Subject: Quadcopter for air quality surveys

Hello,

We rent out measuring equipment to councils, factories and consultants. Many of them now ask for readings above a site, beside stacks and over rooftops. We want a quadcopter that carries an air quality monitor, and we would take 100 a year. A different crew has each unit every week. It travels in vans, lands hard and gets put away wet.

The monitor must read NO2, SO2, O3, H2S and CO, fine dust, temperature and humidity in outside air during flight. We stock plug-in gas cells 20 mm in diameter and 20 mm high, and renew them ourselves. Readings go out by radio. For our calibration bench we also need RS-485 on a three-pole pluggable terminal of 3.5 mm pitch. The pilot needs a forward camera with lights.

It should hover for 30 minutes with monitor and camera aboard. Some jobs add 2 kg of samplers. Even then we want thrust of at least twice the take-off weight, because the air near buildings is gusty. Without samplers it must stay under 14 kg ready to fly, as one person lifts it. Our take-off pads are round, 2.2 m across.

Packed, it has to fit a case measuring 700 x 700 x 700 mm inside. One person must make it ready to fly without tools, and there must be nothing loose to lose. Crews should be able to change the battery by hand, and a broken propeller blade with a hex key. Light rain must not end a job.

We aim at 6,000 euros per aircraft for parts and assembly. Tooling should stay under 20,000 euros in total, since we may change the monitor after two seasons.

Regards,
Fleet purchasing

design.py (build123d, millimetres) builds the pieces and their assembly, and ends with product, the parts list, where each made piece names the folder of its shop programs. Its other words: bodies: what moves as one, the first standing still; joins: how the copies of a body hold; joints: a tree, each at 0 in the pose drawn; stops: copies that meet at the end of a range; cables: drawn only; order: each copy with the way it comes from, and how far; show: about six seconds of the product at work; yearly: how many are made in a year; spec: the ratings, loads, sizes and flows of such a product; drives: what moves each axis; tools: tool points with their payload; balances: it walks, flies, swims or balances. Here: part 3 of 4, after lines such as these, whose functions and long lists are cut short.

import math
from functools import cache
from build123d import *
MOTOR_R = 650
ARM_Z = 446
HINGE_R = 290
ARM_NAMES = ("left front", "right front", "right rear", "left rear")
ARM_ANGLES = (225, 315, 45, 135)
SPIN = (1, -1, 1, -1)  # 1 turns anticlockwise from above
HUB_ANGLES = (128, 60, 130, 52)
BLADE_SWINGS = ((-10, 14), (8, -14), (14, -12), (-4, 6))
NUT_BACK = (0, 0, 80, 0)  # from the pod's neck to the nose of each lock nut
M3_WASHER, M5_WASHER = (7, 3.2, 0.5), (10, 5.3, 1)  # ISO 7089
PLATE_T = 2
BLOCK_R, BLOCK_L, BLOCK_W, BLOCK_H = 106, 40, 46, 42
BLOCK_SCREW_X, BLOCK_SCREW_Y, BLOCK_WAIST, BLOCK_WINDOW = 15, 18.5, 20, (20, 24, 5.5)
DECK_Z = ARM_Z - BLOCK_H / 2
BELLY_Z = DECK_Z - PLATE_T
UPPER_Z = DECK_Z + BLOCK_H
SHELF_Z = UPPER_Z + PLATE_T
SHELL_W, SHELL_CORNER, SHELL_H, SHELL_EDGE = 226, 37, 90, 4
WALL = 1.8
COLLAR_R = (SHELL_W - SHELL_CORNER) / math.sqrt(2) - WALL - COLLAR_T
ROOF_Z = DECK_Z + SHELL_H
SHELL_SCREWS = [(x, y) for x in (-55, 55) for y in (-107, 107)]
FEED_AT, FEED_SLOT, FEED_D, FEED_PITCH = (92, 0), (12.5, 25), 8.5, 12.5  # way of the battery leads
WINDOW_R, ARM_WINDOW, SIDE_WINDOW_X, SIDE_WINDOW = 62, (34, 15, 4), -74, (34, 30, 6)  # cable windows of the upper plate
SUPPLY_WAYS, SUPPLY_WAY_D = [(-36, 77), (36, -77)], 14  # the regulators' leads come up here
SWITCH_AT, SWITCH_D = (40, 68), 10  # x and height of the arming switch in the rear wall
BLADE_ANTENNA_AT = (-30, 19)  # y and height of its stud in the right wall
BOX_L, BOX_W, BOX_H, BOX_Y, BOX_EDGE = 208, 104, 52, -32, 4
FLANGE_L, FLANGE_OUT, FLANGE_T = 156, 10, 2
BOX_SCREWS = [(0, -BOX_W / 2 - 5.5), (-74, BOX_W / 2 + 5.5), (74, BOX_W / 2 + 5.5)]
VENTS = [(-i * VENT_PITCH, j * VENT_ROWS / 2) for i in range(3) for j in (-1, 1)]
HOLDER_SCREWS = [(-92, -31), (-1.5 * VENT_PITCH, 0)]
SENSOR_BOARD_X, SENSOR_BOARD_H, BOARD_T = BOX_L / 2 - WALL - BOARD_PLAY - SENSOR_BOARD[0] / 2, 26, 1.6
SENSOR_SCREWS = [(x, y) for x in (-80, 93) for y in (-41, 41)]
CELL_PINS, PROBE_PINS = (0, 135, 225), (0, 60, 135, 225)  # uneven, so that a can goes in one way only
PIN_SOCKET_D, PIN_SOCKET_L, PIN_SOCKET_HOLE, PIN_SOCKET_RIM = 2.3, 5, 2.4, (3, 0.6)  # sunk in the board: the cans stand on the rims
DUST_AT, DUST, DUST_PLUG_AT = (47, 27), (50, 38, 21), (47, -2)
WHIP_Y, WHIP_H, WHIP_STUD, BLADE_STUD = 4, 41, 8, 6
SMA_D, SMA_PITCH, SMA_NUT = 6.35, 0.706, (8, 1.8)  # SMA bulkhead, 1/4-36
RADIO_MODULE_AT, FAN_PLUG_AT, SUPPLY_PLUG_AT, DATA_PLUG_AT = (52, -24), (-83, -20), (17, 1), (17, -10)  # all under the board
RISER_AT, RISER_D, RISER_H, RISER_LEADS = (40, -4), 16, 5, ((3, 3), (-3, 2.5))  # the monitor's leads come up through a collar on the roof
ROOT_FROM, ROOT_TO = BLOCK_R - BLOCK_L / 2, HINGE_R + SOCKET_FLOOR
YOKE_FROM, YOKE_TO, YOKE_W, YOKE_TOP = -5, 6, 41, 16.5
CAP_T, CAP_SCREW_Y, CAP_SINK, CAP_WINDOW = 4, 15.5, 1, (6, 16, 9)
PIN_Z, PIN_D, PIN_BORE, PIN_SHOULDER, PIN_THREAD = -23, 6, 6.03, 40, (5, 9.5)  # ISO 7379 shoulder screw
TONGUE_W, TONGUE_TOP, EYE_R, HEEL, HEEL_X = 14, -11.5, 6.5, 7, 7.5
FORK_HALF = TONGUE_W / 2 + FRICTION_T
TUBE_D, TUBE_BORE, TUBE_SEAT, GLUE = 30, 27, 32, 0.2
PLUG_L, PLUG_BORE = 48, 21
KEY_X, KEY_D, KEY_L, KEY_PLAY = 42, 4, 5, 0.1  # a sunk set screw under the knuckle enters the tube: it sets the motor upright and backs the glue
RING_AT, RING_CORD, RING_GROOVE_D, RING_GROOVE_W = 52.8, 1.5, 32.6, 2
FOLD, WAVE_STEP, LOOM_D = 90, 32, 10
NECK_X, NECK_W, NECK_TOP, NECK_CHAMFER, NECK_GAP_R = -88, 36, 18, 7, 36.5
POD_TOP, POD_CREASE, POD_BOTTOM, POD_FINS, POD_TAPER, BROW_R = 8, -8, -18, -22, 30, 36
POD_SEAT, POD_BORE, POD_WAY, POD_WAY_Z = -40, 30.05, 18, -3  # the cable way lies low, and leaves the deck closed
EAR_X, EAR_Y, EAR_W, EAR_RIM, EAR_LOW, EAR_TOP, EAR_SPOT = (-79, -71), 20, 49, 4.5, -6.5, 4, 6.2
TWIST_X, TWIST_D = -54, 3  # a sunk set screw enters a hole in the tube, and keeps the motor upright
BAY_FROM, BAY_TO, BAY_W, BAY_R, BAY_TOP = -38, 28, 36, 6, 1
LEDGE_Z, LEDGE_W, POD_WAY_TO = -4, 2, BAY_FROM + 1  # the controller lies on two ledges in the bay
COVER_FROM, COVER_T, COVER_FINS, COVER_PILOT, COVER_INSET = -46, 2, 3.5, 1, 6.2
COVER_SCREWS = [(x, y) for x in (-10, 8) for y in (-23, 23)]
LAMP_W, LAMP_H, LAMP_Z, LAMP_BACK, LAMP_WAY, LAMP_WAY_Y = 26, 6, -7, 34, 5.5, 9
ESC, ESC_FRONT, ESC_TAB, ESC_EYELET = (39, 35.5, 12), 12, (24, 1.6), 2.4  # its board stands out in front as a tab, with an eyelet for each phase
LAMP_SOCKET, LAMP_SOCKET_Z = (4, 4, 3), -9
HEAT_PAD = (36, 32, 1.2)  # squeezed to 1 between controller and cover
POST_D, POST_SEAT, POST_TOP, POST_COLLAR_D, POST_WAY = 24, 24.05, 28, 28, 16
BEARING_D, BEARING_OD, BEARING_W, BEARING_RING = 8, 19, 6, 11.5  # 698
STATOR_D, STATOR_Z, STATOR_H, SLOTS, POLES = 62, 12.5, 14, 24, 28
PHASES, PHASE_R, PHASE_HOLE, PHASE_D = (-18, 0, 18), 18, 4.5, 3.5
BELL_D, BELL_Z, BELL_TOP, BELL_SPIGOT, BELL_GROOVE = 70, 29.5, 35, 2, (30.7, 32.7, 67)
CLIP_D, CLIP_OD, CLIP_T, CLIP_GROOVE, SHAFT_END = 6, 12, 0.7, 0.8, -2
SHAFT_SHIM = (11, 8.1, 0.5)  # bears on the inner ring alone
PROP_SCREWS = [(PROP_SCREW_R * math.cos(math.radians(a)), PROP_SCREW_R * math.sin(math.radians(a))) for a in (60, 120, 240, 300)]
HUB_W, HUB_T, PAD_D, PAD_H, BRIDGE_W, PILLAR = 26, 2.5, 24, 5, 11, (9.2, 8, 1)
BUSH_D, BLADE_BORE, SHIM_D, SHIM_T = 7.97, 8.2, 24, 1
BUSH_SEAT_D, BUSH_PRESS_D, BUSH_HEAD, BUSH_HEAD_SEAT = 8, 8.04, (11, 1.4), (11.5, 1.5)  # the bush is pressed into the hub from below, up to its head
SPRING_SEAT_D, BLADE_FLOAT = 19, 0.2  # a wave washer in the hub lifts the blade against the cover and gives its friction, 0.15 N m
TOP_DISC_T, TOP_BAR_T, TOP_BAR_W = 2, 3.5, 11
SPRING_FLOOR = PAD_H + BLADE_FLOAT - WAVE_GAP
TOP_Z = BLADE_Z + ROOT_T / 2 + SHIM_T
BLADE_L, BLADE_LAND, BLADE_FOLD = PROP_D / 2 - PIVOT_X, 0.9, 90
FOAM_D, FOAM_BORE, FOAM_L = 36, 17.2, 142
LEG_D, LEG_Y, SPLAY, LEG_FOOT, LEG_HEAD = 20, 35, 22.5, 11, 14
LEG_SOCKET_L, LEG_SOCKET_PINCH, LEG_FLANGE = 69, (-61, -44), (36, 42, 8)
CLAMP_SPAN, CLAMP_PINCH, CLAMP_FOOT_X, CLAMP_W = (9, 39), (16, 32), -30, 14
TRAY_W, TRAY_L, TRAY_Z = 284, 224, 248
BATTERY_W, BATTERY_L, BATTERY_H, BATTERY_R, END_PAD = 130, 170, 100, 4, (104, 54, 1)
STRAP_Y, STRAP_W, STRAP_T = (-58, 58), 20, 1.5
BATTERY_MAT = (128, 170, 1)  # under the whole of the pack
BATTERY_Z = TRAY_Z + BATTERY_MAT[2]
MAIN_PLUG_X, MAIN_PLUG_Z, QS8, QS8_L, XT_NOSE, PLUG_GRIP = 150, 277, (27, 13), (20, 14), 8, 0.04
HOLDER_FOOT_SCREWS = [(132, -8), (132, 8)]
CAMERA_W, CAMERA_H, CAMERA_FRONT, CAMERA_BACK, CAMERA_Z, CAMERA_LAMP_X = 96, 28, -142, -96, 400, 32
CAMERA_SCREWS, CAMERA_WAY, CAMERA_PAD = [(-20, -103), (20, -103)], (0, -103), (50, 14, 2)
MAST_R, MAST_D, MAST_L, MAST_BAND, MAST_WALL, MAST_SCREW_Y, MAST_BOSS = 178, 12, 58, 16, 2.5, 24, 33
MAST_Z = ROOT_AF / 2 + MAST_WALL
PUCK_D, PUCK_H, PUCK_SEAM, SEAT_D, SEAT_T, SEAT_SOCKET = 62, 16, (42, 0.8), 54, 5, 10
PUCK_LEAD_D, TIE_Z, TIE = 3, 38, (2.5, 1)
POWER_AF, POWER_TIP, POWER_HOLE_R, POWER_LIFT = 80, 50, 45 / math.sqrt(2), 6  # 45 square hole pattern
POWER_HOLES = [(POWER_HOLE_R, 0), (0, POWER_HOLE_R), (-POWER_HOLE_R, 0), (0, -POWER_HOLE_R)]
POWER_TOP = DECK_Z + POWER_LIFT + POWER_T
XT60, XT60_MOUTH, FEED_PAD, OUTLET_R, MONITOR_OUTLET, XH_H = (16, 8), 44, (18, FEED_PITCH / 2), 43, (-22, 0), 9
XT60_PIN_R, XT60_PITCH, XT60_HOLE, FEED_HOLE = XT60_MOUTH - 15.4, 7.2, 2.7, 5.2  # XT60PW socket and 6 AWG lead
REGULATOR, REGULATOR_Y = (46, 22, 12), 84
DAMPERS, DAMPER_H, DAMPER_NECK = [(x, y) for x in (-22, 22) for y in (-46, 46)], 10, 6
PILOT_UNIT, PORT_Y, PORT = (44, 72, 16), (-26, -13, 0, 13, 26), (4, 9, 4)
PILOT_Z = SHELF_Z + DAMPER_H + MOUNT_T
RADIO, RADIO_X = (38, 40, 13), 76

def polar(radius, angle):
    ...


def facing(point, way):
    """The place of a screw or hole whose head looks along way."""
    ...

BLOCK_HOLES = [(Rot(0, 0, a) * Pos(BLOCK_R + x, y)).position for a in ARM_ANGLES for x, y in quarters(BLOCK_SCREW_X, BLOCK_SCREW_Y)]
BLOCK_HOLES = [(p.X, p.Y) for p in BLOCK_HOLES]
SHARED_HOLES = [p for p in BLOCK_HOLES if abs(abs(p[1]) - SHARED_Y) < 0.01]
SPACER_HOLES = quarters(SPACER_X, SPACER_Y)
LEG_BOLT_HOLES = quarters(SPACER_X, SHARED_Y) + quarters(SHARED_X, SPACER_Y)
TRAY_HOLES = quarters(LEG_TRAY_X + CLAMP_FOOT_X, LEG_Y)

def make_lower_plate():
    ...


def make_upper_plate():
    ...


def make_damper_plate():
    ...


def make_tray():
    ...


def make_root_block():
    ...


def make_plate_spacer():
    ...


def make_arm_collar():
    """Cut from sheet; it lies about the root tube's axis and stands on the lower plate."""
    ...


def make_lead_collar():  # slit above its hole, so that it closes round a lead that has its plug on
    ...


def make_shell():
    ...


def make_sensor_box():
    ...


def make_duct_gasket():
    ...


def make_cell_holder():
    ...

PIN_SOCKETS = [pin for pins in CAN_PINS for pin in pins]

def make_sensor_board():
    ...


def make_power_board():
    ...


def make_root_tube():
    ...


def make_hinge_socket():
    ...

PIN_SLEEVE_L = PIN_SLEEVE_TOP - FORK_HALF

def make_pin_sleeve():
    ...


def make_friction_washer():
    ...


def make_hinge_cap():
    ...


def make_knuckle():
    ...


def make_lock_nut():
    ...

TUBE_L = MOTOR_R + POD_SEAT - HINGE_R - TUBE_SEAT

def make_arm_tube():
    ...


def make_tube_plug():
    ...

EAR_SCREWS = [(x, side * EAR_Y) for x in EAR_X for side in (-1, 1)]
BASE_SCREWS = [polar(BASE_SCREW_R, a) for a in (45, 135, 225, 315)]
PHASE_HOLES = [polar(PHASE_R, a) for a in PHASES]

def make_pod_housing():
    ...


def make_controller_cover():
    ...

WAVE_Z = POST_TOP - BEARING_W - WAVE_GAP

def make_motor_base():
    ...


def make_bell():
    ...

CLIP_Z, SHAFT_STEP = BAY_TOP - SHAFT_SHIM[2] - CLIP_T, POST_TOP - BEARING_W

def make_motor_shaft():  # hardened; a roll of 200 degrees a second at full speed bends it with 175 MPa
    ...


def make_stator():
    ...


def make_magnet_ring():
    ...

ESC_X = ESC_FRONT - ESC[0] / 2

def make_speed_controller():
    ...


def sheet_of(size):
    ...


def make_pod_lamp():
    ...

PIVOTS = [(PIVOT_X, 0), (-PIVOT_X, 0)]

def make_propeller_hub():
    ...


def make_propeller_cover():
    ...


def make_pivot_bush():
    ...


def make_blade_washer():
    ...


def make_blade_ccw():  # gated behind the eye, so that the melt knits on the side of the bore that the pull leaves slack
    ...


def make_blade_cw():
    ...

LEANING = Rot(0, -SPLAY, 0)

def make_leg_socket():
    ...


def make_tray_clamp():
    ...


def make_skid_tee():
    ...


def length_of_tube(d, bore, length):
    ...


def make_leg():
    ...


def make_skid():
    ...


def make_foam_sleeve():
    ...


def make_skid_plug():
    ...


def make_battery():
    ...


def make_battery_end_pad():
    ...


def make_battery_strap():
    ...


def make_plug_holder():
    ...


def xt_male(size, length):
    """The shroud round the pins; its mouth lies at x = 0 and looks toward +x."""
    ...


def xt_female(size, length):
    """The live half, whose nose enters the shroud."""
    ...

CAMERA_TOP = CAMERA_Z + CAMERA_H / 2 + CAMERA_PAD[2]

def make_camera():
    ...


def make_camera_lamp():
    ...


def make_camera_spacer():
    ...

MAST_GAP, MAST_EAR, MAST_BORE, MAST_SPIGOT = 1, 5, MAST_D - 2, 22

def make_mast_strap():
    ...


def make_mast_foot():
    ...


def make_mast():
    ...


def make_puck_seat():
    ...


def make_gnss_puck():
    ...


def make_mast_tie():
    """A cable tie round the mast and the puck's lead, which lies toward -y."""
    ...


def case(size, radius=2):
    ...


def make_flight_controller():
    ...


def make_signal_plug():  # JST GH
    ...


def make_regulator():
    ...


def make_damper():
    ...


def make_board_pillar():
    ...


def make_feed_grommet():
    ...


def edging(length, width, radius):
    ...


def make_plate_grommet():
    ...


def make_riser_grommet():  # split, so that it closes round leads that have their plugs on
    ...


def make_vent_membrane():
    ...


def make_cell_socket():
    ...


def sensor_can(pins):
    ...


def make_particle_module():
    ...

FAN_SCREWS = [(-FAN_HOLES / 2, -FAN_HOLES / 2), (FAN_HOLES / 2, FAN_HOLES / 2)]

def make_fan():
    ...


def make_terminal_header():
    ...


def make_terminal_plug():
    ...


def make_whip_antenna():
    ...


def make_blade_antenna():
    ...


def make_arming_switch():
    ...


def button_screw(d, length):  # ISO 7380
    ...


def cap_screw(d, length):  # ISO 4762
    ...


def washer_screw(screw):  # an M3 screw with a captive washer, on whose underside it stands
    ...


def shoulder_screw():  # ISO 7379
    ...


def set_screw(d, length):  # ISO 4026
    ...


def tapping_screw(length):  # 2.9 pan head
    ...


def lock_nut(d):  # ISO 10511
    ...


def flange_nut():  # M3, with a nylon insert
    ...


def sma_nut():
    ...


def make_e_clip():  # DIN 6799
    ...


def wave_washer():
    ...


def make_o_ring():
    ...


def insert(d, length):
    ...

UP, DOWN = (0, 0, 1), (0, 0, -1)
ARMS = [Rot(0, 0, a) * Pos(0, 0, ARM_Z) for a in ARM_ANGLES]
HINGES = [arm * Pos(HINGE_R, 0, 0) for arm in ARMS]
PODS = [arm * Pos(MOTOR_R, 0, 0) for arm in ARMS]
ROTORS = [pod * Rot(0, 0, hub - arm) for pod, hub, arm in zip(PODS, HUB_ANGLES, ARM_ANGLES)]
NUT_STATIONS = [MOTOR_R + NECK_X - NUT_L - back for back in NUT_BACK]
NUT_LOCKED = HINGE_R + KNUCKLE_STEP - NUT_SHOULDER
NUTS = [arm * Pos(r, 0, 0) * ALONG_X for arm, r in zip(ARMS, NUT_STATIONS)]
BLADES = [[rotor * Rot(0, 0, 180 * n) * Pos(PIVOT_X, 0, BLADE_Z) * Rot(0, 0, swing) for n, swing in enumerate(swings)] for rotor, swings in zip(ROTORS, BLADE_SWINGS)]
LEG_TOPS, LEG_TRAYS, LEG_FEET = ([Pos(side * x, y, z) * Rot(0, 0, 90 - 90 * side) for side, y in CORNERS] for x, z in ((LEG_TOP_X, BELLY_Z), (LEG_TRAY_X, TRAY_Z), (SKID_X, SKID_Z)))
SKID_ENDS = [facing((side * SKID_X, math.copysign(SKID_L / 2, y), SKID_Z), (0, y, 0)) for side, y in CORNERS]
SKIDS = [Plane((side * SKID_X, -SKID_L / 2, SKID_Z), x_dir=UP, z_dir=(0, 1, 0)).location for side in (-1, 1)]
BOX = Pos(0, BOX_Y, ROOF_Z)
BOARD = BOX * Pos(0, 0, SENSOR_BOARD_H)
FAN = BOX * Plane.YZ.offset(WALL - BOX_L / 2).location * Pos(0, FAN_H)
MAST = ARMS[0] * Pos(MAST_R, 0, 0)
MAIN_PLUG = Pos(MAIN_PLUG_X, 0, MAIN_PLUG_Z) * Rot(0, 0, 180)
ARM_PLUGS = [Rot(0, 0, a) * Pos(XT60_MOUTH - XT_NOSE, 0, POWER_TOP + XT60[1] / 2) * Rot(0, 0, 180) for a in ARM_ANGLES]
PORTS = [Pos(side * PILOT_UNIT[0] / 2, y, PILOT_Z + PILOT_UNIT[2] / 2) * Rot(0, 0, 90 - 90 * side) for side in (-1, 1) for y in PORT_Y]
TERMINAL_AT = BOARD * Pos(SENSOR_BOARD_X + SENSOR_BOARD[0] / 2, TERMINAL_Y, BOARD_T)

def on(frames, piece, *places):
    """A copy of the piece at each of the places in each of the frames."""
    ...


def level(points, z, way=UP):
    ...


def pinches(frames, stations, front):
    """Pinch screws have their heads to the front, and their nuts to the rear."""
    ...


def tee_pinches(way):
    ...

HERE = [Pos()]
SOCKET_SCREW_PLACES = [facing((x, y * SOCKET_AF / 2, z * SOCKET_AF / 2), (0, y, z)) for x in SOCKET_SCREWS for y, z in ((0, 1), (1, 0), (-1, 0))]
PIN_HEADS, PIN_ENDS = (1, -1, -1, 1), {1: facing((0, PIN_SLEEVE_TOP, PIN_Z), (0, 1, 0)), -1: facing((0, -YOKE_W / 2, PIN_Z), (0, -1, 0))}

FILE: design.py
PLAIN_BLOCK_HOLES = [p for p in BLOCK_HOLES if p not in SHARED_HOLES]
FLANGE_Z, CAN_Z = BELLY_Z - LEG_FLANGE[2], BOARD_T + PIN_SOCKET_RIM[1]
LINK_ANTENNA, MONITOR_ANTENNA = Pos(SHELL_W / 2, BLADE_ANTENNA_AT[0], DECK_Z + BLADE_ANTENNA_AT[1]), BOX * Pos(BOX_L / 2, WHIP_Y, WHIP_H)
UPRIGHT_MAST = Pos(MAST.position)

if __name__ == "__main__":
    assembly = Compound(children=[
        Pos(0, 0, BELLY_Z) * make_lower_plate(),  # Lower plate-1
        Pos(*FEED_AT, BELLY_Z) * make_feed_grommet(),  # Feed grommet-1
        Pos(0, 0, UPPER_Z) * make_upper_plate(),  # Upper plate-1
        *on(HERE, make_plate_grommet(), *level(SUPPLY_WAYS, UPPER_Z)),  # Plate grommet
        *on(ARMS, edging(*ARM_WINDOW), Pos(WINDOW_R, 0, UPPER_Z - ARM_Z)),  # Arm window edging
        Pos(SIDE_WINDOW_X, 0, UPPER_Z) * edging(*SIDE_WINDOW),  # Side window edging-1
        *on(HERE, make_plate_spacer(), *level(SPACER_HOLES, DECK_Z)),  # Plate spacer
        *on(HERE, button_screw(3, 8), *level(PLAIN_BLOCK_HOLES, BELLY_Z, DOWN)),  # Lower screw
        *on(HERE, button_screw(3, 8), *level(BLOCK_HOLES + SPACER_HOLES, SHELF_Z)),  # Upper screw
        Pos(0, 0, DECK_Z) * make_shell(),  # Shell-1
        *on(HERE, insert(3, 5), *level(SHELL_SCREWS, DECK_Z, DOWN), *level([(x, BOX_Y + y) for x, y in BOX_SCREWS], ROOF_Z)),  # Shell insert
        *on(HERE, button_screw(3, 8), *level(SHELL_SCREWS, BELLY_Z, DOWN)),  # Shell screw
        facing((SWITCH_AT[0], SHELL_W / 2, DECK_Z + SWITCH_AT[1]), (0, 1, 0)) * make_arming_switch(),  # Arming switch-1
        LINK_ANTENNA * make_blade_antenna(),  # Link antenna-1
        *on([LINK_ANTENNA, MONITOR_ANTENNA], sma_nut(), facing((-WALL, 0, 0), (-1, 0, 0))),  # Antenna nut
        BOX * Pos(*RISER_AT, RISER_H) * make_riser_grommet(),  # Riser grommet-1

        *on(ARMS, make_root_block(), Pos(BLOCK_R, 0, 0)),  # Root block
        *on(ARMS, make_root_tube()),  # Root tube
        *on(ARMS[1:], make_arm_collar(), Pos(COLLAR_R, 0, 0)),  # Arm collar
        ARMS[0] * Pos(COLLAR_R, 0, 0) * make_lead_collar(),  # Lead collar-1
        *on(ARMS, button_screw(3, 6), *[facing((BLOCK_R, side * BLOCK_WAIST, 0), (0, side, 0)) for side in (-1, 1)]),  # Cross screw
        *on(HINGES, make_hinge_socket()),  # Hinge socket
        *on(HINGES, button_screw(3, 6), *SOCKET_SCREW_PLACES),  # Socket screw
        *on(HINGES, make_hinge_cap(), Pos((YOKE_FROM + YOKE_TO) / 2, 0, YOKE_TOP)),  # Hinge cap
        *on(HINGES, button_screw(3, 8), *level([((YOKE_FROM + YOKE_TO) / 2, y) for y in (-CAP_SCREW_Y, CAP_SCREW_Y)], YOKE_TOP + CAP_T - CAP_SINK)),  # Cap screw
        *[hinge * PIN_ENDS[side] * shoulder_screw() for hinge, side in zip(HINGES, PIN_HEADS)],  # Hinge pin
        *[hinge * PIN_ENDS[-side] * length_of_tube(*M5_WASHER) for hinge, side in zip(HINGES, PIN_HEADS)],  # Pin washer
        *[hinge * PIN_ENDS[-side] * Pos(0, 0, M5_WASHER[2]) * lock_nut(PIN_THREAD[0]) for hinge, side in zip(HINGES, PIN_HEADS)],  # Pin nut
        *on(HINGES, make_pin_sleeve(), facing((0, FORK_HALF, PIN_Z), (0, 1, 0))),  # Pin sleeve
        *on(HINGES, make_friction_washer(), *[facing((0, side * TONGUE_W / 2, PIN_Z), (0, side, 0)) for side in (-1, 1)]),  # Friction washer
        *on(HINGES, make_knuckle()),  # Knuckle
        *on(HINGES, set_screw(KEY_D, KEY_L), facing((KEY_X, 0, (GLUE - TUBE_BORE) / 2 - KEY_L), DOWN)),  # Knuckle screw
        *on(HINGES, make_arm_tube(), Pos(TUBE_SEAT, 0, 0)),  # Arm tube
        *on(HINGES, make_tube_plug(), facing((TUBE_SEAT, 0, 0), (1, 0, 0)), facing((TUBE_SEAT + TUBE_L, 0, 0), (-1, 0, 0))),  # Tube plug
        *on(NUTS, make_lock_nut()),  # Lock nut
        *on(NUTS, make_o_ring(), Pos(0, 0, RING_AT)),  # Nut ring

        *on(PODS, make_pod_housing()),  # Pod housing
        *on(PODS, cap_screw(3, 10), *level(EAR_SCREWS, EAR_TOP)),  # Clamp screw
        *on(PODS, set_screw(TWIST_D, 4), Pos(TWIST_X, 0, NECK_TOP)),  # Twist screw
        *on(PODS, make_controller_cover(), Pos(0, 0, POD_BOTTOM)),  # Controller cover
        *on(PODS, button_screw(3, 8), *level(COVER_SCREWS, POD_BOTTOM - COVER_T, DOWN)),  # Cover screw
        *on(PODS, make_speed_controller()),  # Speed controller
        *on(PODS, sheet_of(HEAT_PAD), Pos(ESC_X, 0, POD_BOTTOM + COVER_PILOT)),  # Heat pad
        *on(PODS, make_pod_lamp(), Pos(LAMP_BACK, 0, LAMP_Z)),  # Pod lamp
        *on(PODS, make_motor_base()),  # Motor base
        *on(PODS, button_screw(3, 8), *level(BASE_SCREWS, BAY_TOP, DOWN)),  # Motor screw
        *on(PODS, length_of_tube(PHASE_HOLE, PHASE_D, POD_TOP - BAY_TOP + 1), *level(PHASE_HOLES, BAY_TOP)),  # Lead sleeve
        *on(PODS, make_stator()),  # Stator
        *on(PODS, length_of_tube(BEARING_OD, BEARING_RING + 0.1, BEARING_W), Pos(0, 0, BAY_TOP), Pos(0, 0, POST_TOP - BEARING_W)),  # Bearing outer ring
        *on(ROTORS, length_of_tube(BEARING_RING, BEARING_D, BEARING_W), Pos(0, 0, BAY_TOP), Pos(0, 0, POST_TOP - BEARING_W)),  # Bearing inner ring
        *on(ROTORS, make_magnet_ring()),  # Magnet ring
        *on(ROTORS, make_bell()),  # Bell
        *on(ROTORS, make_motor_shaft()),  # Motor shaft
        *on(PODS, wave_washer(), Pos(0, 0, WAVE_Z)),  # Wave washer
        *on(ROTORS, length_of_tube(*SHAFT_SHIM), Pos(0, 0, CLIP_Z + CLIP_T)),  # Shaft shim
        *on(ROTORS, make_e_clip(), Pos(0, 0, CLIP_Z)),  # Shaft clip

        *on(ROTORS, make_propeller_hub(), Pos(0, 0, BELL_TOP)),  # Propeller hub
        *on(ROTORS, cap_screw(3, 8), *level(PROP_SCREWS, BELL_TOP + HUB_T)),  # Hub screw
        *on(ROTORS, make_pivot_bush(), *level(PIVOTS, BELL_TOP + BUSH_HEAD_SEAT[1])),  # Pivot bush
        *on(ROTORS, wave_washer(), *level(PIVOTS, BELL_TOP + SPRING_FLOOR)),  # Blade spring
        *on(ROTORS, make_blade_washer(), *level(PIVOTS, BELL_TOP + PAD_H + BLADE_FLOAT), *level(PIVOTS, TOP_Z - SHIM_T)),  # Blade washer
        *on(BLADES[0] + BLADES[2], make_blade_ccw()),  # Blade CCW
        *on(BLADES[1] + BLADES[3], make_blade_cw()),  # Blade CW
        *on(ROTORS, make_propeller_cover(), Pos(0, 0, TOP_Z)),  # Propeller cover
        *on(ROTORS, cap_screw(4, 10), *level(PIVOTS, TOP_Z + TOP_BAR_T)),  # Pivot screw

        *on(LEG_TOPS, make_leg_socket()),  # Leg socket
        *on(HERE, washer_screw(button_screw(3, 16)), *level(SHARED_HOLES + SPACER_HOLES + LEG_BOLT_HOLES, FLANGE_Z, DOWN)),  # Leg screw
        *on(HERE, lock_nut(3), *level(LEG_BOLT_HOLES, DECK_Z)),  # Leg nut
        *on(LEG_FEET, make_leg(), LEANING * Pos(0, 0, LEG_FOOT)),  # Leg
        *on(LEG_TRAYS, make_tray_clamp()),  # Tray clamp
        *on(LEG_TRAYS, insert(4, 8), facing((CLAMP_FOOT_X, 0, 0), DOWN)),  # Clamp insert
        *on(LEG_FEET, make_skid_tee(), LEANING),  # Skid tee
        *on(HERE, washer_screw(cap_screw(3, 18)), *pinches(LEG_TOPS, LEG_SOCKET_PINCH, True), *pinches(LEG_TRAYS, CLAMP_PINCH, True), *tee_pinches(1)),  # Pinch screw
        *on(HERE, flange_nut(), *pinches(LEG_TOPS, LEG_SOCKET_PINCH, False), *pinches(LEG_TRAYS, CLAMP_PINCH, False), *tee_pinches(-1)),  # Pinch nut
        *on(SKIDS, make_skid()),  # Skid
        *on(SKID_ENDS, make_foam_sleeve(), Pos(0, 0, -FOAM_L)),  # Foam sleeve
        *on(SKID_ENDS, make_skid_plug()),  # Skid plug
        Pos(0, 0, TRAY_Z) * make_tray(),  # Tray-1
        *on(HERE, button_screw(4, 10), *level(TRAY_HOLES, TRAY_Z - PLATE_T, DOWN)),  # Tray screw

        Pos(0, 0, TRAY_Z) * sheet_of(BATTERY_MAT),  # Battery mat-1
        Pos(0, 0, BATTERY_Z) * make_battery(),  # Battery-1

        Pos(0, END_PAD[2] - BATTERY_L / 2, BATTERY_Z + BATTERY_H / 2) * make_battery_end_pad(),  # Battery end pad-1
        *on(HERE, make_battery_strap(), *[Pos(0, y, BATTERY_Z) for y in STRAP_Y]),  # Battery strap
        Pos(MAIN_PLUG_X, 0, TRAY_Z) * make_plug_holder(),  # Plug holder-1
        *on(HERE, tapping_screw(9.5), *level(HOLDER_FOOT_SCREWS, TRAY_Z - PLATE_T, DOWN)),  # Holder screw
        MAIN_PLUG * xt_male(QS8, QS8_L[0]),  # Main socket-1
        MAIN_PLUG * xt_female(QS8, QS8_L[1]),  # Battery plug-1

        Pos(0, 0, CAMERA_Z) * make_camera(),  # Camera-1
        *on(HERE, make_camera_lamp(), *[facing((x, CAMERA_FRONT, CAMERA_Z), (0, -1, 0)) for x in (-CAMERA_LAMP_X, CAMERA_LAMP_X)]),  # Camera lamp
        Pos(*CAMERA_WAY, CAMERA_TOP) * make_camera_spacer(),  # Camera spacer-1
        *on(HERE, button_screw(3, 16), *level(CAMERA_SCREWS, DECK_Z)),  # Camera screw
        MAST * make_mast_foot(),  # Mast foot-1
        MAST * Rot(180, 0, 0) * make_mast_strap(),  # Mast strap-1
        *on([MAST], cap_screw(3, 16), *level([(0, -MAST_SCREW_Y), (0, MAST_SCREW_Y)], MAST_GAP + MAST_EAR)),  # Mast screw
        *on([MAST], lock_nut(3), *level([(0, -MAST_SCREW_Y), (0, MAST_SCREW_Y)], -MAST_GAP - MAST_EAR, DOWN)),  # Mast nut
        MAST * Pos(0, 0, MAST_Z) * make_mast(),  # Mast-1
        MAST * Pos(0, 0, MAST_Z + MAST_L) * make_puck_seat(),  # Puck seat-1
        MAST * Pos(0, 0, MAST_Z + MAST_L + SEAT_T) * make_gnss_puck(),  # GNSS puck-1
        UPRIGHT_MAST * Pos(0, 0, TIE_Z) * make_mast_tie(),  # Mast tie-1

        Pos(0, 0, DECK_Z + POWER_LIFT) * make_power_board(),  # Power board-1
        *on(HERE, make_board_pillar(), *level(POWER_HOLES, DECK_Z)),  # Board pillar
        *on(HERE, button_screw(3, 16), *level(POWER_HOLES, POWER_TOP)),  # Power board screw
        *on(HERE, lock_nut(3), *level(POWER_HOLES, BELLY_Z, DOWN)),  # Power board nut
        *on(ARM_PLUGS, xt_female(XT60, 9)),  # Arm socket
        *on(ARM_PLUGS, xt_male(XT60, 16)),  # Arm plug
        Pos(0, -REGULATOR_Y, DECK_Z) * make_regulator(),  # Regulator 12 V-1
        Pos(0, REGULATOR_Y, DECK_Z) * make_regulator(),  # Regulator 5 V-1
        Pos(0, REGULATOR_Y, SHELF_Z) * make_regulator(),  # Monitor regulator-1
        *on(HERE, make_damper(), *level(DAMPERS, SHELF_Z)),  # Damper
        Pos(0, 0, SHELF_Z + DAMPER_H) * make_damper_plate(),  # Damper plate-1
        Pos(0, 0, PILOT_Z) * make_flight_controller(),  # Flight controller-1
        *on(PORTS, make_signal_plug()),  # Signal plug
        Pos(RADIO_X, 0, SHELF_Z) * case(RADIO),  # Radio link-1

        BOX * make_sensor_box(),  # Sensor box-1
        *on([BOX], button_screw(3, 8), *level(BOX_SCREWS, FLANGE_T)),  # Box screw
        *on([BOX], make_vent_membrane(), *level(VENTS, BOX_H - WALL)),  # Vent membrane
        BOX * Pos(0, 0, BOX_H - WALL) * make_cell_holder(),  # Cell holder-1
        *on([BOX], tapping_screw(9.5), *level(HOLDER_SCREWS, BOX_H), *level(SENSOR_SCREWS, SENSOR_BOARD_H, DOWN)),  # Monitor screw
        BOARD * make_sensor_board(),  # Sensor board-1
        *on([BOARD], make_cell_socket(), *level(PIN_SOCKETS, BOARD_T)),  # Cell socket
        *on([BOARD], sensor_can(CELL_PINS), *[Pos(*vent, CAN_Z) for vent in VENTS[1:]]),  # Gas cell
        BOARD * Pos(*VENTS[0], CAN_Z) * sensor_can(PROBE_PINS),  # Climate probe-1
        BOARD * Pos(*DUST_AT, BOARD_T) * make_particle_module(),  # Particle module-1
        BOARD * Pos(DUST_AT[0], DUST_AT[1] + DUST[1] / 2, BOARD_T + DUST[2] / 2) * Rot(-90, 0, 0) * make_duct_gasket(),  # Duct gasket-1
        FAN * make_fan(),  # Sampling fan-1
        *on([FAN], tapping_screw(9.5), *level(FAN_SCREWS, -WALL, DOWN)),  # Fan screw
        TERMINAL_AT * make_terminal_header(),  # Terminal header-1
        TERMINAL_AT * make_terminal_plug(),  # Terminal plug-1
        MONITOR_ANTENNA * make_whip_antenna(),  # Monitor antenna-1
    ])


# ================================================================ product
def copies(name, count, k=0):
    """The k-th run of count copies of a piece."""
    return [f"{name}-{k * count + n + 1}" for n in range(count)]


def spot(frame, x=0, y=0, z=0):
    return [round(v, 2) for v in (frame * Pos(x, y, z)).position]


def way(frame, x=0, y=0, z=0):
    return [round(v, 4) for v in ((frame * Pos(x, y, z)).position - frame.position).normalized()]


def put(what, direction=None, travel=30):
    step = {"put": [what] if isinstance(what, str) else what}
    return step | {"from": list(direction), "travel": travel} if direction else step


def lead(d, colour, frame, *points):
    """A cable through points (place, direction) or (place, direction, body), given in that frame."""
    return {"d": d, "finish": f"{colour} rubber", "through": [[p[2] if len(p) > 2 else "frame", spot(frame, *p[0]), way(frame, *p[1])] for p in points]}


def along_arm(y, z, boom):
    """The way of a lead through root tube and arm tube; its waves are the slack that the fold draws out, and across the hinge it is bunched in the sleeve."""
    root = [((ROOT_FROM + 6 + WAVE_STEP * n, y, z + rise), EAST) for n, rise in enumerate((0, 8, -8, 8, -8))]
    sleeved = [((LOOM_FROM, 0.6 * y, z), EAST), ((LOOM_TO, 0.6 * y, z), EAST, boom)]
    tube = [((LOOM_TO + WAVE_STEP * n, y, z + rise), EAST, boom) for n, rise in enumerate((9, -7, 9, -7, 9, 0), 1)]
    return [*root, *sleeved, *tube, ((MOTOR_R + POD_SEAT - 8, y, z - 2), EAST, boom)]


def thread(male, d, pitch, start, end):
    return {"male": male, "d": d, "pitch": pitch, "from": list(start), "to": list(end)}


def made(name, material, finish, **more):
    return {name: {"folder": name.lower().replace(" ", "_"), "material": material, "finish": finish, **more}}


def bought(name, what, finish=None, material=None, grams=None, **more):
    return {name: {"bought": what, **{k: v for k, v in (("finish", finish), ("material", material), ("grams", grams)) if v}, **more}}


AL, AL_HARD, STAINLESS, SHAFT_STEEL, LAMINATE = "aluminium 6061-T6", "aluminium 7075-T6", "stainless steel 303", "stainless steel 420", "phenolic laminate"
CARBON, ANODISED, NYLON, BRIGHT = "#252528 plastic", "#222226 anodised aluminium", "#2a2a2e plastic", "stainless steel"
MOTOR = "frameless outrunner motor 6215, 24 slots, 28 poles, 180 rpm/V, 44.4 V 60 A"
PACK = "semi-solid lithium polymer battery 12S 44.4 V 25 Ah, 10 C: 250 A and 375 A briefly, with fuse, protection board and thermistor"
CAMERA = "camera with two LED lamps 12 V 4 W"
WAVE_WASHER = "wave spring washer for 19 mm bearings, 14 x 18.7 x 0.25, three waves, 1.5 free, 35 N at 0.8"
REGULATOR_5V = "step-down regulator 60 V to 5 V 5 A"
EAST, WEST, FRONT, REAR, ORIGIN = (1, 0, 0), (-1, 0, 0), (0, -1, 0), (0, 1, 0), (0, 0, 0)
LOOM_FROM, LOOM_TO = ROOT_TO - 23, HINGE_R + TUBE_SEAT + PLUG_L - 2

PIECES = {
    **made("Lower plate", AL_HARD, ANODISED), **made("Upper plate", AL_HARD, ANODISED), **made("Tray", AL_HARD, "#38383a anodised aluminium"), **made("Damper plate", LAMINATE, CARBON),
    **made("Shell", "PA12", "#202024 paint"), **made("Sensor box", "PA12", "#2c2c2f paint"), **made("Cell holder", "PA12", NYLON), **made("Duct gasket", "foam", "black rubber"),
    **made("Arm collar", "rubber EPDM", "black rubber"), **made("Lead collar", "rubber EPDM", "black rubber"),
    **made("Plate spacer", AL, "aluminium"), **made("Root block", AL, ANODISED), **made("Root tube", "aluminium 6063-T6", "#17171a anodised aluminium"),
    **made("Hinge socket", AL, ANODISED), **made("Hinge cap", "PA12", NYLON), **made("Knuckle", AL_HARD, ANODISED),
    **made("Pin sleeve", STAINLESS, BRIGHT), **made("Friction washer", "phosphor bronze", "phosphor bronze"),
    **made("Lock nut", AL, "#2c2c30 anodised aluminium"), **made("Tube plug", "PA6", "black plastic"),
    **made("Pod housing", AL, ANODISED), **made("Controller cover", AL, ANODISED), **made("Motor base", AL, ANODISED), **made("Bell", AL, "#3a3a3d anodised aluminium"),
    **made("Motor shaft", SHAFT_STEEL, BRIGHT), **made("Propeller hub", AL_HARD, ANODISED), **made("Propeller cover", AL_HARD, "#3a3a3d anodised aluminium"),
    **made("Pivot bush", STAINLESS, BRIGHT), **made("Blade washer", "acetal (POM)", "black plastic"),
    **made("Blade CCW", "PA6-GF30", "#4c4a4a plastic"), **made("Blade CW", "PA6-GF30", "#4c4a4a plastic"),
    **made("Leg socket", "PA12", NYLON), **made("Tray clamp", "PA12", NYLON), **made("Skid tee", "PA12", NYLON),
    **made("Leg", AL, "#141417 anodised aluminium"), **made("Skid", AL, "#141417 anodised aluminium"), **made("Foam sleeve", "foam", "#4a4745 rubber"),
    **made("Plug holder", "PA12", NYLON), **made("Camera spacer", "PA12", NYLON),
    **made("Mast foot", "PA12", NYLON), **made("Mast strap", "PA12", NYLON), **made("Mast", AL, "#141417 anodised aluminium"), **made("Puck seat", "PA12", NYLON),
    **made("Power board", "FR4", "black plastic"), **made("Sensor board", "FR4", "green plastic"),

    **bought("Arm tube", "roll-wrapped carbon fibre tube 30 x 27, cut and drilled to order", "#303032 plastic", "carbon fibre", 60),
    **bought("Stator", MOTOR, "copper", "steel", 165), **bought("Magnet ring", MOTOR, "#2a2a2d paint", "steel", 74),
    **bought("Speed controller", "potted field-oriented speed controller 80 A 61 V, PWM and CAN, with solder eyelets for the phases and a lamp socket", "black plastic", "epoxy", 45),
    **bought("Heat pad", "self-adhesive thermal gap pad 36 x 32 x 1.2", "grey rubber", "silicone", 3),
    **bought("Pod lamp", "LED navigation lamp 5 V 1 W with lens", "white plastic", "PC", 3),
    **bought("Bearing outer ring", "BEARING 698"), **bought("Bearing inner ring", "BEARING 698"),
    **bought("Wave washer", WAVE_WASHER, BRIGHT, "stainless spring steel 301", 0.2, flexible=True),
    **bought("Blade spring", WAVE_WASHER, BRIGHT, "stainless spring steel 301", 0.2, flexible=True),
    **bought("Shaft shim", "shim ring 8 x 11 x 0.5", BRIGHT, "stainless steel", 0.2), **bought("Shaft clip", "DIN6799 6"), **bought("Nut ring", "ORING 30x1.5"),
    **bought("Feed grommet", "oval rubber grommet 25 x 12.5 for two leads", "black rubber", "rubber", 2),
    **bought("Plate grommet", "rubber grommet 14 x 12 for a 2 mm panel", "black rubber", "rubber", 0.5),
    **bought("Arm window edging", "edge strip for a 2 mm panel, 90 long", "black rubber", "rubber", 0.8),
    **bought("Side window edging", "edge strip for a 2 mm panel, 120 long", "black rubber", "rubber", 1),
    **bought("Battery mat", "self-adhesive non-slip mat 128 x 170 x 1", "black rubber", "foam", 7),
    **bought("Riser grommet", "split cable grommet 16 for two leads", "black rubber", "rubber EPDM", 2),
    **bought("Vent membrane", "self-adhesive water-repellent vent 26, acrylic membrane on nylon fleece", "#141416 fabric", "acrylic", 0.1),
    **bought("Mast tie", "cable tie 2.5 x 100", "black plastic", "PA6", 0.2, flexible=True),
    **bought("Lead sleeve", "silicone grommet sleeve 3.5 x 4.5", "black rubber", "silicone", 0.1),
    **bought("Skid plug", "domed end plug for 18 tube", "black rubber", "rubber", 4),
    **bought("Battery", PACK, "#b9b7b4 plastic", "lithium polymer", 4900), **bought("Battery end pad", PACK, "#17181f plastic", "PC", 6),
    **bought("Battery strap", "hook and loop strap 20 x 600", "black fabric", "fabric", 12, flexible=True),
    **bought("Main socket", "QS8 male with shrouded pins, angled, 150 A and 300 A briefly", "#f0b840 plastic", "PA6", 16),
    **bought("Battery plug", "QS8-S anti-spark female plug, 150 A and 300 A briefly", "#f0b840 plastic", "PA6", 14),
    **bought("Arm socket", "XT60PW female board socket 60 A", "#f0b840 plastic", "PA6", 4), **bought("Arm plug", "XT60 male plug 60 A", "#f0b840 plastic", "PA6", 4),
    **bought("Camera", CAMERA, "#222328 plastic", "ABS", 70, threads=[
        thread(False, 3, 0.5, (x, y, CAMERA_TOP - CAMERA_Z), (x, y, CAMERA_TOP - CAMERA_Z - 8)) for x, y in CAMERA_SCREWS]),
    **bought("Camera lamp", CAMERA, "#f4f1e4 plastic", "PC", 1),
    **bought("GNSS puck", "GNSS receiver and compass 5 V 0.5 W", "#f4eeec plastic", "ABS", 35),
    **bought("Flight controller", "flight controller 5 V 2.5 W with gyroscopes, accelerometers, barometer and memory card", "#303034 plastic", "ABS", 60),
    **bought("Signal plug", "JST GH plug, 6 poles", "white plastic", "PA6", 0.4), **bought("Damper", "rubber damper ball 10", "#58b8d8 rubber", "silicone", 1.4),
    **bought("Radio link", "control and video radio link 2.4 GHz 12 V 3 W", "#303034 plastic", "ABS", 25),
    **bought("Link antenna", "blade antenna 2.4 GHz with bulkhead and lead", "#2a2a2d plastic", "ABS", 6, threads=[thread(True, SMA_D, SMA_PITCH, ORIGIN, (-BLADE_STUD, 0, 0))]),
    **bought("Monitor antenna", "SMA stub antenna 2.4 GHz with bulkhead and lead", "black plastic", "ABS", 6, threads=[thread(True, SMA_D, SMA_PITCH, ORIGIN, (-WHIP_STUD, 0, 0))]),
    **bought("Antenna nut", "SMA bulkhead nut 1/4-36", "brass", "brass", 0.4, threads=[thread(False, SMA_D, SMA_PITCH, ORIGIN, (0, 0, SMA_NUT[1]))]),
    **bought("Regulator 12 V", "step-down regulator 60 V to 12 V 3 A", "#303034 paint", "aluminium", 22),
    **bought("Regulator 5 V", REGULATOR_5V, "#303034 paint", "aluminium", 22), **bought("Monitor regulator", REGULATOR_5V, "#303034 paint", "aluminium", 22),
    **bought("Arming switch", "snap-in push switch with lamp, 10 mm, 12 V 1 A", "red plastic", "PA6", 3), **bought("Board pillar", "nylon spacer M3 x 6", "white plastic", "PA6", 0.2),
    **bought("Gas cell", "electrochemical gas cell with transmitter, 5 V in and 0.4 to 2 V out, 4-series (NO2, SO2, O3, H2S, CO)", "#141416 plastic", "ABS", 8),
    **bought("Cell socket", "solder-in pin receptacle for 1.5 pins, 0.6 above the board", "brass", "brass", 0.1),
    **bought("Climate probe", "temperature and humidity probe 3.3 V, I2C", "#3a2c28 plastic", "ABS", 4),
    **bought("Particle module", "laser particle sensor PM1, PM2.5, PM10, 5 V 0.5 W", "#4a78b8 paint", "ABS", 42),
    **bought("Sampling fan", "fan 25 x 7, 5 V 0.5 W", "black plastic", "PBT", 5),
    **bought("Terminal header", "terminal block header MC 1,5/3-G-3.5", "#4f8f58 plastic", "PA6", 1), **bought("Terminal plug", "terminal block plug MC 1,5/3-ST-3.5", "#4f8f58 plastic", "PA6", 3),
    **bought("Shell insert", "INSERT M3x5"), **bought("Clamp insert", "INSERT M4x8"),
    **bought("Hinge pin", "shoulder screw 6 x 40, M5, to ISO 7379", BRIGHT, "steel", 13,  # its nut is tightened to 4.5 N m, on thread-locking compound
             threads=[thread(True, PIN_THREAD[0], 0.8, (0, 0, -PIN_SHOULDER), (0, 0, -PIN_SHOULDER - PIN_THREAD[1]))]),
    **bought("Leg screw", "button head screw M3 x 16 with captive washer", BRIGHT, "stainless steel", 1.1, threads=[thread(True, 3, 0.5, ORIGIN, (0, 0, M3_WASHER[2] - 16))]),
    **bought("Pinch screw", "socket cap screw M3 x 18 with captive washer", BRIGHT, "stainless steel", 1.5, threads=[thread(True, 3, 0.5, ORIGIN, (0, 0, M3_WASHER[2] - 18))]),
    **bought("Pinch nut", "flange nut M3 with nylon insert", BRIGHT, "stainless steel", 0.6, threads=[thread(False, 3, 0.5, ORIGIN, (0, 0, 2.9))]),
    **{name: {"bought": what, "finish": BRIGHT} for what, names in {
        "ISO7380 M3x6": ("Cross screw", "Socket screw"),
        "ISO7380 M3x8": ("Lower screw", "Upper screw", "Shell screw", "Cap screw", "Cover screw", "Motor screw", "Box screw"),
        "ISO7380 M3x16": ("Camera screw", "Power board screw"), "ISO7380 M4x10": ("Tray screw",),
        "ISO4026 M3x4": ("Twist screw",), "ISO4026 M4x5": ("Knuckle screw",),
        "ISO4762 M3x8": ("Hub screw",), "ISO4762 M3x10": ("Clamp screw",), "ISO4762 M3x16": ("Mast screw",),
        "ISO4762 M4x10": ("Pivot screw",),  # tightened to 2.5 N m
        "ISO10511 M3": ("Leg nut", "Mast nut", "Power board nut"), "ISO7040 M5": ("Pin nut",), "ISO7089 M5": ("Pin washer",),
        "TAPPING 2.9x9.5": ("Holder screw", "Monitor screw", "Fan screw"),
    }.items() for name in names},
}

BODIES, JOINS, JOINTS, STOPS, DRIVES, ORDER, HINGED, LAST, CABLES = {"frame": ["Lower plate-1"]}, [], [], [], [], [], [], [], []

# Supply rails
#   44.4 V, 45 A hovering and 185 A at full throttle, which the flight controller cuts back to 150 A after three seconds: battery, QS8-S plug (the isolator), 6 AWG pair, power board.
#   44.4 V to each pod, 11 A hovering and 46 A at most: XT60 plug, 12 AWG pair, speed controller 80 A, and from it a plugged pair to the lamp.
#   Three 14 AWG phase leads of each stator are threaded through the controller's eyelets, soldered in the open bay, trimmed and varnished
#   Each regulator has its own 2 A fuse on the power board.
#   12 V, 0.6 A: front regulator; camera with its lamps, radio link.
#   5 V, 0.6 A: rear regulator; flight controller and GNSS puck, and nothing else.
#   5 V, 0.7 A: monitor regulator, resettable fuse, sensor board (gas cells, particle module, fan; 3.3 V for processor, converters and climate probe).
# Signals, all on plugs of the flight controller
#   Throttle to each speed controller, which reports its current and reads the rotor's angle from the windings: there is no encoder and no brake.
#   GNSS puck, radio link, sensor board, battery voltage, and the arming switch, on which the flight controller stops all four drives.
# Every screw that goes into a metal thread takes thread-locking compound; nuts have nylon inserts.
# Each finished bell is balanced with putty in its hollow, and blades are paired by their moment about the pivot, within 5 g mm.
for k, (name, arm, hinge, pod, rotor) in enumerate(zip(ARM_NAMES, ARMS, HINGES, PODS, ROTORS)):
    def one(piece):
        return f"{piece}-{k + 1}"

    def some(piece, count):
        return copies(piece, count, k)

    boom, nut, bell = f"{name} arm", f"{name} nut", f"{name} rotor"
    out, back, left, right = way(arm, 1), way(arm, -1), way(arm, 0, 1), way(arm, 0, -1)
    blades = copies("Blade CCW" if SPIN[k] > 0 else "Blade CW", 2, k // 2)
    outer, inner, washers, bushes = some("Bearing outer ring", 2), some("Bearing inner ring", 2), some("Blade washer", 4), some("Pivot bush", 2)
    friction, springs = some("Friction washer", 2), some("Blade spring", 2)
    BODIES[boom] = [*map(one, ("Knuckle", "Knuckle screw", "Arm tube", "Pod housing", "Twist screw", "Controller cover", "Speed controller", "Heat pad", "Pod lamp")),
                    *map(one, ("Motor base", "Stator", "Wave washer")), *friction, *outer,
                    *some("Tube plug", 2), *some("Clamp screw", 4), *some("Cover screw", 4), *some("Motor screw", 4), *some("Lead sleeve", 3)]
    BODIES[nut] = [one("Lock nut"), one("Nut ring")]
    BODIES[bell] = [*map(one, ("Bell", "Magnet ring", "Motor shaft", "Shaft shim", "Shaft clip", "Propeller hub", "Propeller cover")),
                    *inner, *some("Hub screw", 4), *bushes, *springs, *washers, *some("Pivot screw", 2)]
    JOINS += [[one("Arm tube"), one("Knuckle"), "glue"], [one("Arm tube"), one("Pod housing"), "clamp"], *[[plug, one("Arm tube"), "glue"] for plug in some("Tube plug", 2)],
              [one("Speed controller"), one("Pod housing"), "glue"], [one("Heat pad"), one("Controller cover"), "glue"],
              [one("Pod lamp"), one("Pod housing"), "glue"], [one("Stator"), one("Motor base"), "glue"],
              *[[sleeve, one("Motor base"), "glue"] for sleeve in some("Lead sleeve", 3)],
              [one("Root tube"), one("Root block"), "glue"], [one("Root tube"), one("Hinge socket"), "glue"], *[[washer, one("Knuckle"), "press"] for washer in friction],
              [outer[0], one("Motor base"), "press"],  # against its shoulder, with retaining compound
              [one("Magnet ring"), one("Bell"), "glue"], [one("Motor shaft"), one("Bell"), "press"],
              [inner[1], one("Motor shaft"), "press"],  # pushed on by this ring itself, before the rotor goes into the base
              [one("Shaft clip"), one("Motor shaft"), "snap"], *[[bush, one("Propeller hub"), "press"] for bush in bushes],
              [one("Arm socket"), "Power board-1", "solder"], [one("Arm plug"), one("Arm socket"), "press"]]
    blades_in = {bell: (ARM_ANGLES[k] + 90 - HUB_ANGLES[k]) % 360, f"{name} blade 1": BLADE_FOLD - BLADE_SWINGS[k][0], f"{name} blade 2": -BLADE_FOLD - BLADE_SWINGS[k][1]}
    JOINTS += [
        # In flight the lock nut holds the fold. With the nut off, the pin is tightened until the washers carry the arm; the blades are laid along it first.
        {"name": f"{name} fold", "type": "hinge", "on": "frame", "moves": boom, "at": spot(hinge, 0, 0, PIN_Z), "axis": left, "range": [0, FOLD],
         "holds_by": [friction[0], one("Hinge socket")], "after": blades_in},
        # The nut slides freely along the tube, and over its last 16 mm it is a screw of 4 pitch
        {"name": f"{name} lock", "type": "turn-slide", "on": boom, "moves": nut, "at": spot(NUTS[k]), "axis": back, "range": [-NUT_BACK[k], NUT_STATIONS[k] - NUT_LOCKED],
         "holds_by": [one("Nut ring"), one("Arm tube")]},
        {"name": bell, "type": "hinge", "on": boom, "moves": bell, "at": spot(pod, 0, 0, STATOR_Z), "axis": [0, 0, 1]}]
    STOPS += [{"joint": f"{name} fold", "at": at, "between": [one("Knuckle"), one("Hinge socket")]} for at in (0, FOLD)]
    DRIVES += [{"joint": bell, "by": [one("Stator"), one("Magnet ring")], "rated": 1.3, "peak": 3, "speed": 36000, "brake": False}]
    for n, (blade, swing) in enumerate(zip(blades, BLADE_SWINGS[k])):
        body, span = f"{name} blade {n + 1}", [-BLADE_FOLD - swing, BLADE_FOLD - swing]
        BODIES[body] = [blade]
        JOINTS += [{"name": body, "type": "hinge", "on": bell, "moves": body, "at": spot(BLADES[k][n]), "axis": [0, 0, 1], "range": span, "holds_by": [washers[n], blade]}]
        STOPS += [{"joint": body, "at": at, "between": [blade, one("Propeller hub")]} for at in span]

    socket_screws, cross_screws, pin_side = some("Socket screw", 6), some("Cross screw", 2), way(arm, 0, PIN_HEADS[k])
    collar = f"Arm collar-{k}" if k else "Lead collar-1"  # the satellite receiver's lead comes in over the left front arm
    JOINS += [[collar, one("Root tube"), "press"]]
    ORDER += [
        {"group": f"{name} bell", "steps": [put(one("Bell")), put(one("Motor shaft"), UP, 45), put([outer[1], inner[1]], DOWN, 35), put(one("Magnet ring"), DOWN, 40)]},
        {"group": f"{name} motor", "steps": [
            put(one("Motor base")), put([outer[0], inner[0]], DOWN), put(one("Stator"), UP), put(one("Wave washer"), UP), put(f"@{name} bell", UP, 45),
            put(one("Shaft shim"), DOWN), put(one("Shaft clip"), way(rotor, -1), 45)]},
        {"group": f"{name} cover", "steps": [put(one("Controller cover")), put(one("Heat pad"), UP)]},
        {"group": f"{name} pod", "steps": [
            put(one("Pod housing")), put(f"@{name} motor", UP), put(some("Motor screw", 4), DOWN, 40), put(some("Lead sleeve", 3), DOWN, 40), put(one("Pod lamp"), out),
            put(one("Speed controller"), DOWN), put(f"@{name} cover", DOWN), put(some("Cover screw", 4), DOWN)]},
        {"group": f"{name} hub", "steps": [put(one("Propeller hub")), put(bushes, DOWN)]},
        {"group": f"{name} knuckle", "steps": [put(one("Knuckle")), put(friction[0], right, 20), put(friction[1], left, 20)]},
        {"group": f"{name} lock", "steps": [put(one("Lock nut")), put(one("Nut ring"), out, 10)]},
        {"group": f"{name} boom", "steps": [
            put(one("Arm tube")), put(some("Tube plug", 2)[0], back, 40), put(some("Tube plug", 2)[1], out, 40), put(f"@{name} knuckle", back, 40), put(one("Knuckle screw"), DOWN, 15),
            put(f"@{name} lock", out, 200), put(f"@{name} pod", out, 60), put(one("Twist screw"), UP), put(some("Clamp screw", 4), UP)]},
        {"group": f"{name} root", "steps": [
            put(one("Root tube")), put(one("Root block"), back, 50), put(cross_screws[0], right), put(cross_screws[1], left), put(collar, out, 160), put(one("Hinge socket"), out, 60),
            put(socket_screws[0::3], UP), put(socket_screws[1::3], left), put(socket_screws[2::3], right), put(one("Hinge cap"), UP), put(some("Cap screw", 2), UP)]}]
    HINGED += [{"put": [one("Pin sleeve")], "path": [[round(PIN_SLEEVE_L * v, 3) for v in right], [0, 0, -20]]},  # up into the fork, then into its lug
               put(f"@{name} boom", out, 50), put(one("Hinge pin"), pin_side, 55),
               *[put(one(piece), [-v for v in pin_side], 15) for piece in ("Pin washer", "Pin nut")]]
    LAST += [
        put(f"@{name} hub", UP), put(some("Hub screw", 4), UP), put(springs, UP), put(washers[:2], UP), put(blades, UP), put(washers[2:], UP),
        put(one("Propeller cover"), UP), put(some("Pivot screw", 2), UP)]

    plug_z, bay_z, controller = POWER_TOP + XT60[1] / 2 - ARM_Z, LEDGE_Z - 4, MOTOR_R + ESC_FRONT - ESC[0]
    for y, colour in ((XT60_PITCH / 2, "red"), (-XT60_PITCH / 2, "black")):
        CABLES += [lead(4.2, colour, arm, ((XT60_MOUTH + XT_NOSE, y, plug_z), EAST), *along_arm(y, -2, boom), ((controller, y, bay_z), EAST, boom))]
    port = PORTS[(0, 5, 9, 4)[k]]
    signal = lead(2.5, "white", arm, ((WINDOW_R, 0, SHELF_Z - ARM_Z), DOWN), *along_arm(0, 1, boom), ((controller, 0, bay_z + 2), EAST, boom))
    signal["through"].insert(0, ["frame", spot(port, 3), way(port, 1)])
    CABLES += [signal, lead(LOOM_D, "black", arm, ((LOOM_FROM, 0, -1.5), EAST), ((LOOM_TO, 0, -1.5), EAST, boom))]  # a braided sleeve, too thick to enter the fork's gaps, slides with the leads
    CABLES += [lead(PHASE_D, "black", pod, ((x, y, LEDGE_Z), UP, boom), ((x, y, STATOR_Z - 2), UP, boom)) for x, y in PHASE_HOLES]
    CABLES += [lead(2, "black", pod, ((ESC_FRONT - LAMP_SOCKET[0], LAMP_WAY_Y, LAMP_SOCKET_Z), EAST, boom), ((ESC_FRONT + 1, LAMP_WAY_Y, LAMP_SOCKET_Z), EAST, boom),
                    ((BAY_TO - 7, LAMP_WAY_Y, LAMP_SOCKET_Z - 1), EAST, boom), ((LAMP_BACK, LAMP_WAY_Y, LAMP_Z), EAST, boom))]

WORLD, PORT_X, PORT_Z, LOW = Pos(), PILOT_UNIT[0] / 2 + 3, PILOT_Z + PILOT_UNIT[2] / 2, DECK_Z + 6
MAST_X, PUCK_Z = polar(MAST_R, ARM_ANGLES[0])[0], ARM_Z + MAST_Z + MAST_L
RISER_X, RISER_Y, FEED_BEND = RISER_AT[0], BOX_Y + RISER_AT[1], 3 * FEED_D
PLUG_Z, STUD = SENSOR_BOARD_H - XH_H, LINK_ANTENNA * Pos(-BLADE_STUD, 0, 0)


def service_loop(x, plug, side):
    """From the grommet a lead lies in a loop on the roof, so that the sensor box is plugged in, or taken off, while it is held beside its place."""
    y, rest = RISER_AT[1], 3
    points = [((x, y, 0), UP), ((x, y, RISER_H + 2), UP), ((x, y + 9 * side, RISER_H + 11), (0, side, 0)), ((x - 3, y + 25 * side, 8), (-0.5, side, -0.6)), ((15, y + 37 * side, rest), WEST),
              ((-30, y + 37 * side, rest), WEST), ((-46, y + 21 * side, rest), (0, -side, 0)), ((-30, plug[1], rest), EAST), ((plug[0] - 14, plug[1], rest), EAST), ((*plug, PLUG_Z), UP)]
    return [(spot(BOX, *point), direction) for point, direction in points]


for y, colour in ((-1, "red"), (1, "black")):
    row = y * FEED_PITCH / 2
    CABLES += [
        lead(FEED_D, colour, WORLD, ((5, 12 + row, BATTERY_Z + BATTERY_H), UP), ((35, 8 + row, BATTERY_Z + BATTERY_H + 30), EAST), ((85, row, 328), DOWN),
             ((MAIN_PLUG_X - QS8_L[1], row, MAIN_PLUG_Z), EAST)),
        lead(FEED_D, colour, WORLD, ((MAIN_PLUG_X + 14, row, MAIN_PLUG_Z + QS8[1] / 2), UP), ((146, row, 328), (-0.7, 0, 1)), ((108, row, 376), (-0.7, 0, 1)),
             ((FEED_AT[0], row, BELLY_Z - 4), UP), ((FEED_AT[0], row, POWER_TOP), UP), ((FEED_AT[0] - FEED_BEND, row, POWER_TOP + FEED_BEND), WEST),
             ((FEED_PAD[0] + FEED_BEND, row, POWER_TOP + FEED_BEND), WEST), ((FEED_PAD[0], row, POWER_TOP), DOWN))]
    CABLES += [lead(3, "red", WORLD, ((0, y * OUTLET_R, POWER_TOP + XH_H), UP), ((0, y * (OUTLET_R + 14), POWER_TOP + XH_H + 14), (0, y, 0)),
                    ((0, y * (REGULATOR_Y - REGULATOR[1] / 2), LOW + 5), (0, y, -3)))]
CABLES += [
    lead(PUCK_LEAD_D, "black", WORLD, ((MAST_X, MAST_X + 1 - PUCK_D / 2, PUCK_Z + SEAT_T + 4), (0, -0.6, -1)), ((MAST_X, MAST_X + 1 - PUCK_D / 2, PUCK_Z - 2), (0, 0.7, -1)),
         ((MAST_X, MAST_X - (MAST_D + PUCK_LEAD_D) / 2, ARM_Z + TIE_Z + 5), DOWN), ((MAST_X, MAST_X - (MAST_D + PUCK_LEAD_D) / 2, ARM_Z + TIE_Z), DOWN),
         ((MAST_X + 6, MAST_X - 11, SHELF_Z + 6), (1, 0, -0.8)), ((MAST_X + 18, MAST_X + 1, SHELF_Z + 3), (0.6, 1, 0)),
         ((-95, -95, SHELF_Z + 2), (1, 1, 0)), ((-90, -90, SHELF_Z + 2), (1, 1, 0)), ((-66, -50, SHELF_Z + 10), (0.4, 1, 0.2)), ((-PORT_X - 8, PORT_Y[1], PORT_Z), EAST), ((-PORT_X, PORT_Y[1], PORT_Z), EAST)),
    lead(2.5, "white", WORLD, ((-OUTLET_R, 0, POWER_TOP + XH_H), UP), ((-66, 0, UPPER_Z), UP), ((-PORT_X - 15, PORT_Y[2], PORT_Z), EAST), ((-PORT_X, PORT_Y[2], PORT_Z), EAST)),
    lead(3, "red", WORLD, ((-REGULATOR[0] / 2, REGULATOR_Y - 6, LOW), WEST), ((-37, 78, LOW + 14), UP), ((-36, 76, SHELF_Z + 8), UP), ((-52, 45, PORT_Z + 10), FRONT),
         ((-PORT_X - 8, PORT_Y[3], PORT_Z), EAST), ((-PORT_X, PORT_Y[3], PORT_Z), EAST)),
    lead(3, "red", WORLD, ((*MONITOR_OUTLET, POWER_TOP + XH_H), UP), ((-34, 6, UPPER_Z - 11), (-1, 0.3, 0)), ((-57, 9, UPPER_Z - 11), WEST), ((-68, 9, UPPER_Z), UP),
         ((-68, 22, SHELF_Z + 11), REAR), ((-62, 74, SHELF_Z + 10), (0.2, 1, 0)), ((-44, REGULATOR_Y + 6, SHELF_Z + 6), EAST), ((-REGULATOR[0] / 2, REGULATOR_Y + 6, SHELF_Z + 6), EAST)),
    lead(3, "red", WORLD, ((REGULATOR[0] / 2, REGULATOR_Y - 6, SHELF_Z + 6), EAST), ((44, 58, SHELF_Z + 14), (0, -1, 0.6)), ((44, 25, PORT_Z + 10), FRONT),
         ((RISER_X + 3, RISER_Y + 14, PORT_Z + 10), FRONT), *service_loop(RISER_X + RISER_LEADS[0][0], SUPPLY_PLUG_AT, 1)),
    lead(2.5, "white", WORLD, ((PORT_X, PORT_Y[1], PORT_Z), EAST), ((RISER_X - 3, RISER_Y + 11, PORT_Z + 6), (0, -1, 0.6)), *service_loop(RISER_X + RISER_LEADS[1][0], DATA_PLUG_AT, -1)),
    lead(2.5, "white", WORLD, ((PORT_X, PORT_Y[2], PORT_Z), EAST), ((RADIO_X - RADIO[0] / 2, 0, SHELF_Z + 7), EAST)),
    # the leads of arming switch and link antenna have a loop, so that they are plugged in with the shell lifted
    lead(2.5, "white", WORLD, ((PORT_X, PORT_Y[3], PORT_Z), EAST), ((52, 34, PORT_Z + 8), (0, 1, 0.3)), ((30, 58, PORT_Z + 16), WEST), ((-30, 58, PORT_Z + 16), WEST),
         ((-44, 72, PORT_Z + 16), REAR), ((-30, 86, PORT_Z + 14), EAST), ((26, 74, PORT_Z + 6), EAST), ((SWITCH_AT[0], SHELL_W / 2 - 25, DECK_Z + SWITCH_AT[1]), REAR),
         ((SWITCH_AT[0], SHELL_W / 2 - 19, DECK_Z + SWITCH_AT[1]), REAR)),
    lead(1.5, "black", WORLD, ((RADIO_X - 4, RADIO[1] / 2, SHELF_Z + 7), REAR), ((85, 46, SHELF_Z + 11), EAST), ((98, 28, SHELF_Z + 21), FRONT), ((80, 8, SHELF_Z + 29), WEST),
         ((62, 26, SHELF_Z + 33), REAR), ((82, 44, SHELF_Z + 36), EAST), ((102, 14, SHELF_Z + 33), FRONT), (spot(STUD, -5, 0, SHELF_Z + 4 - STUD.position.Z), DOWN),
         (spot(STUD, -5, 0, 5), DOWN), (spot(STUD), EAST)),
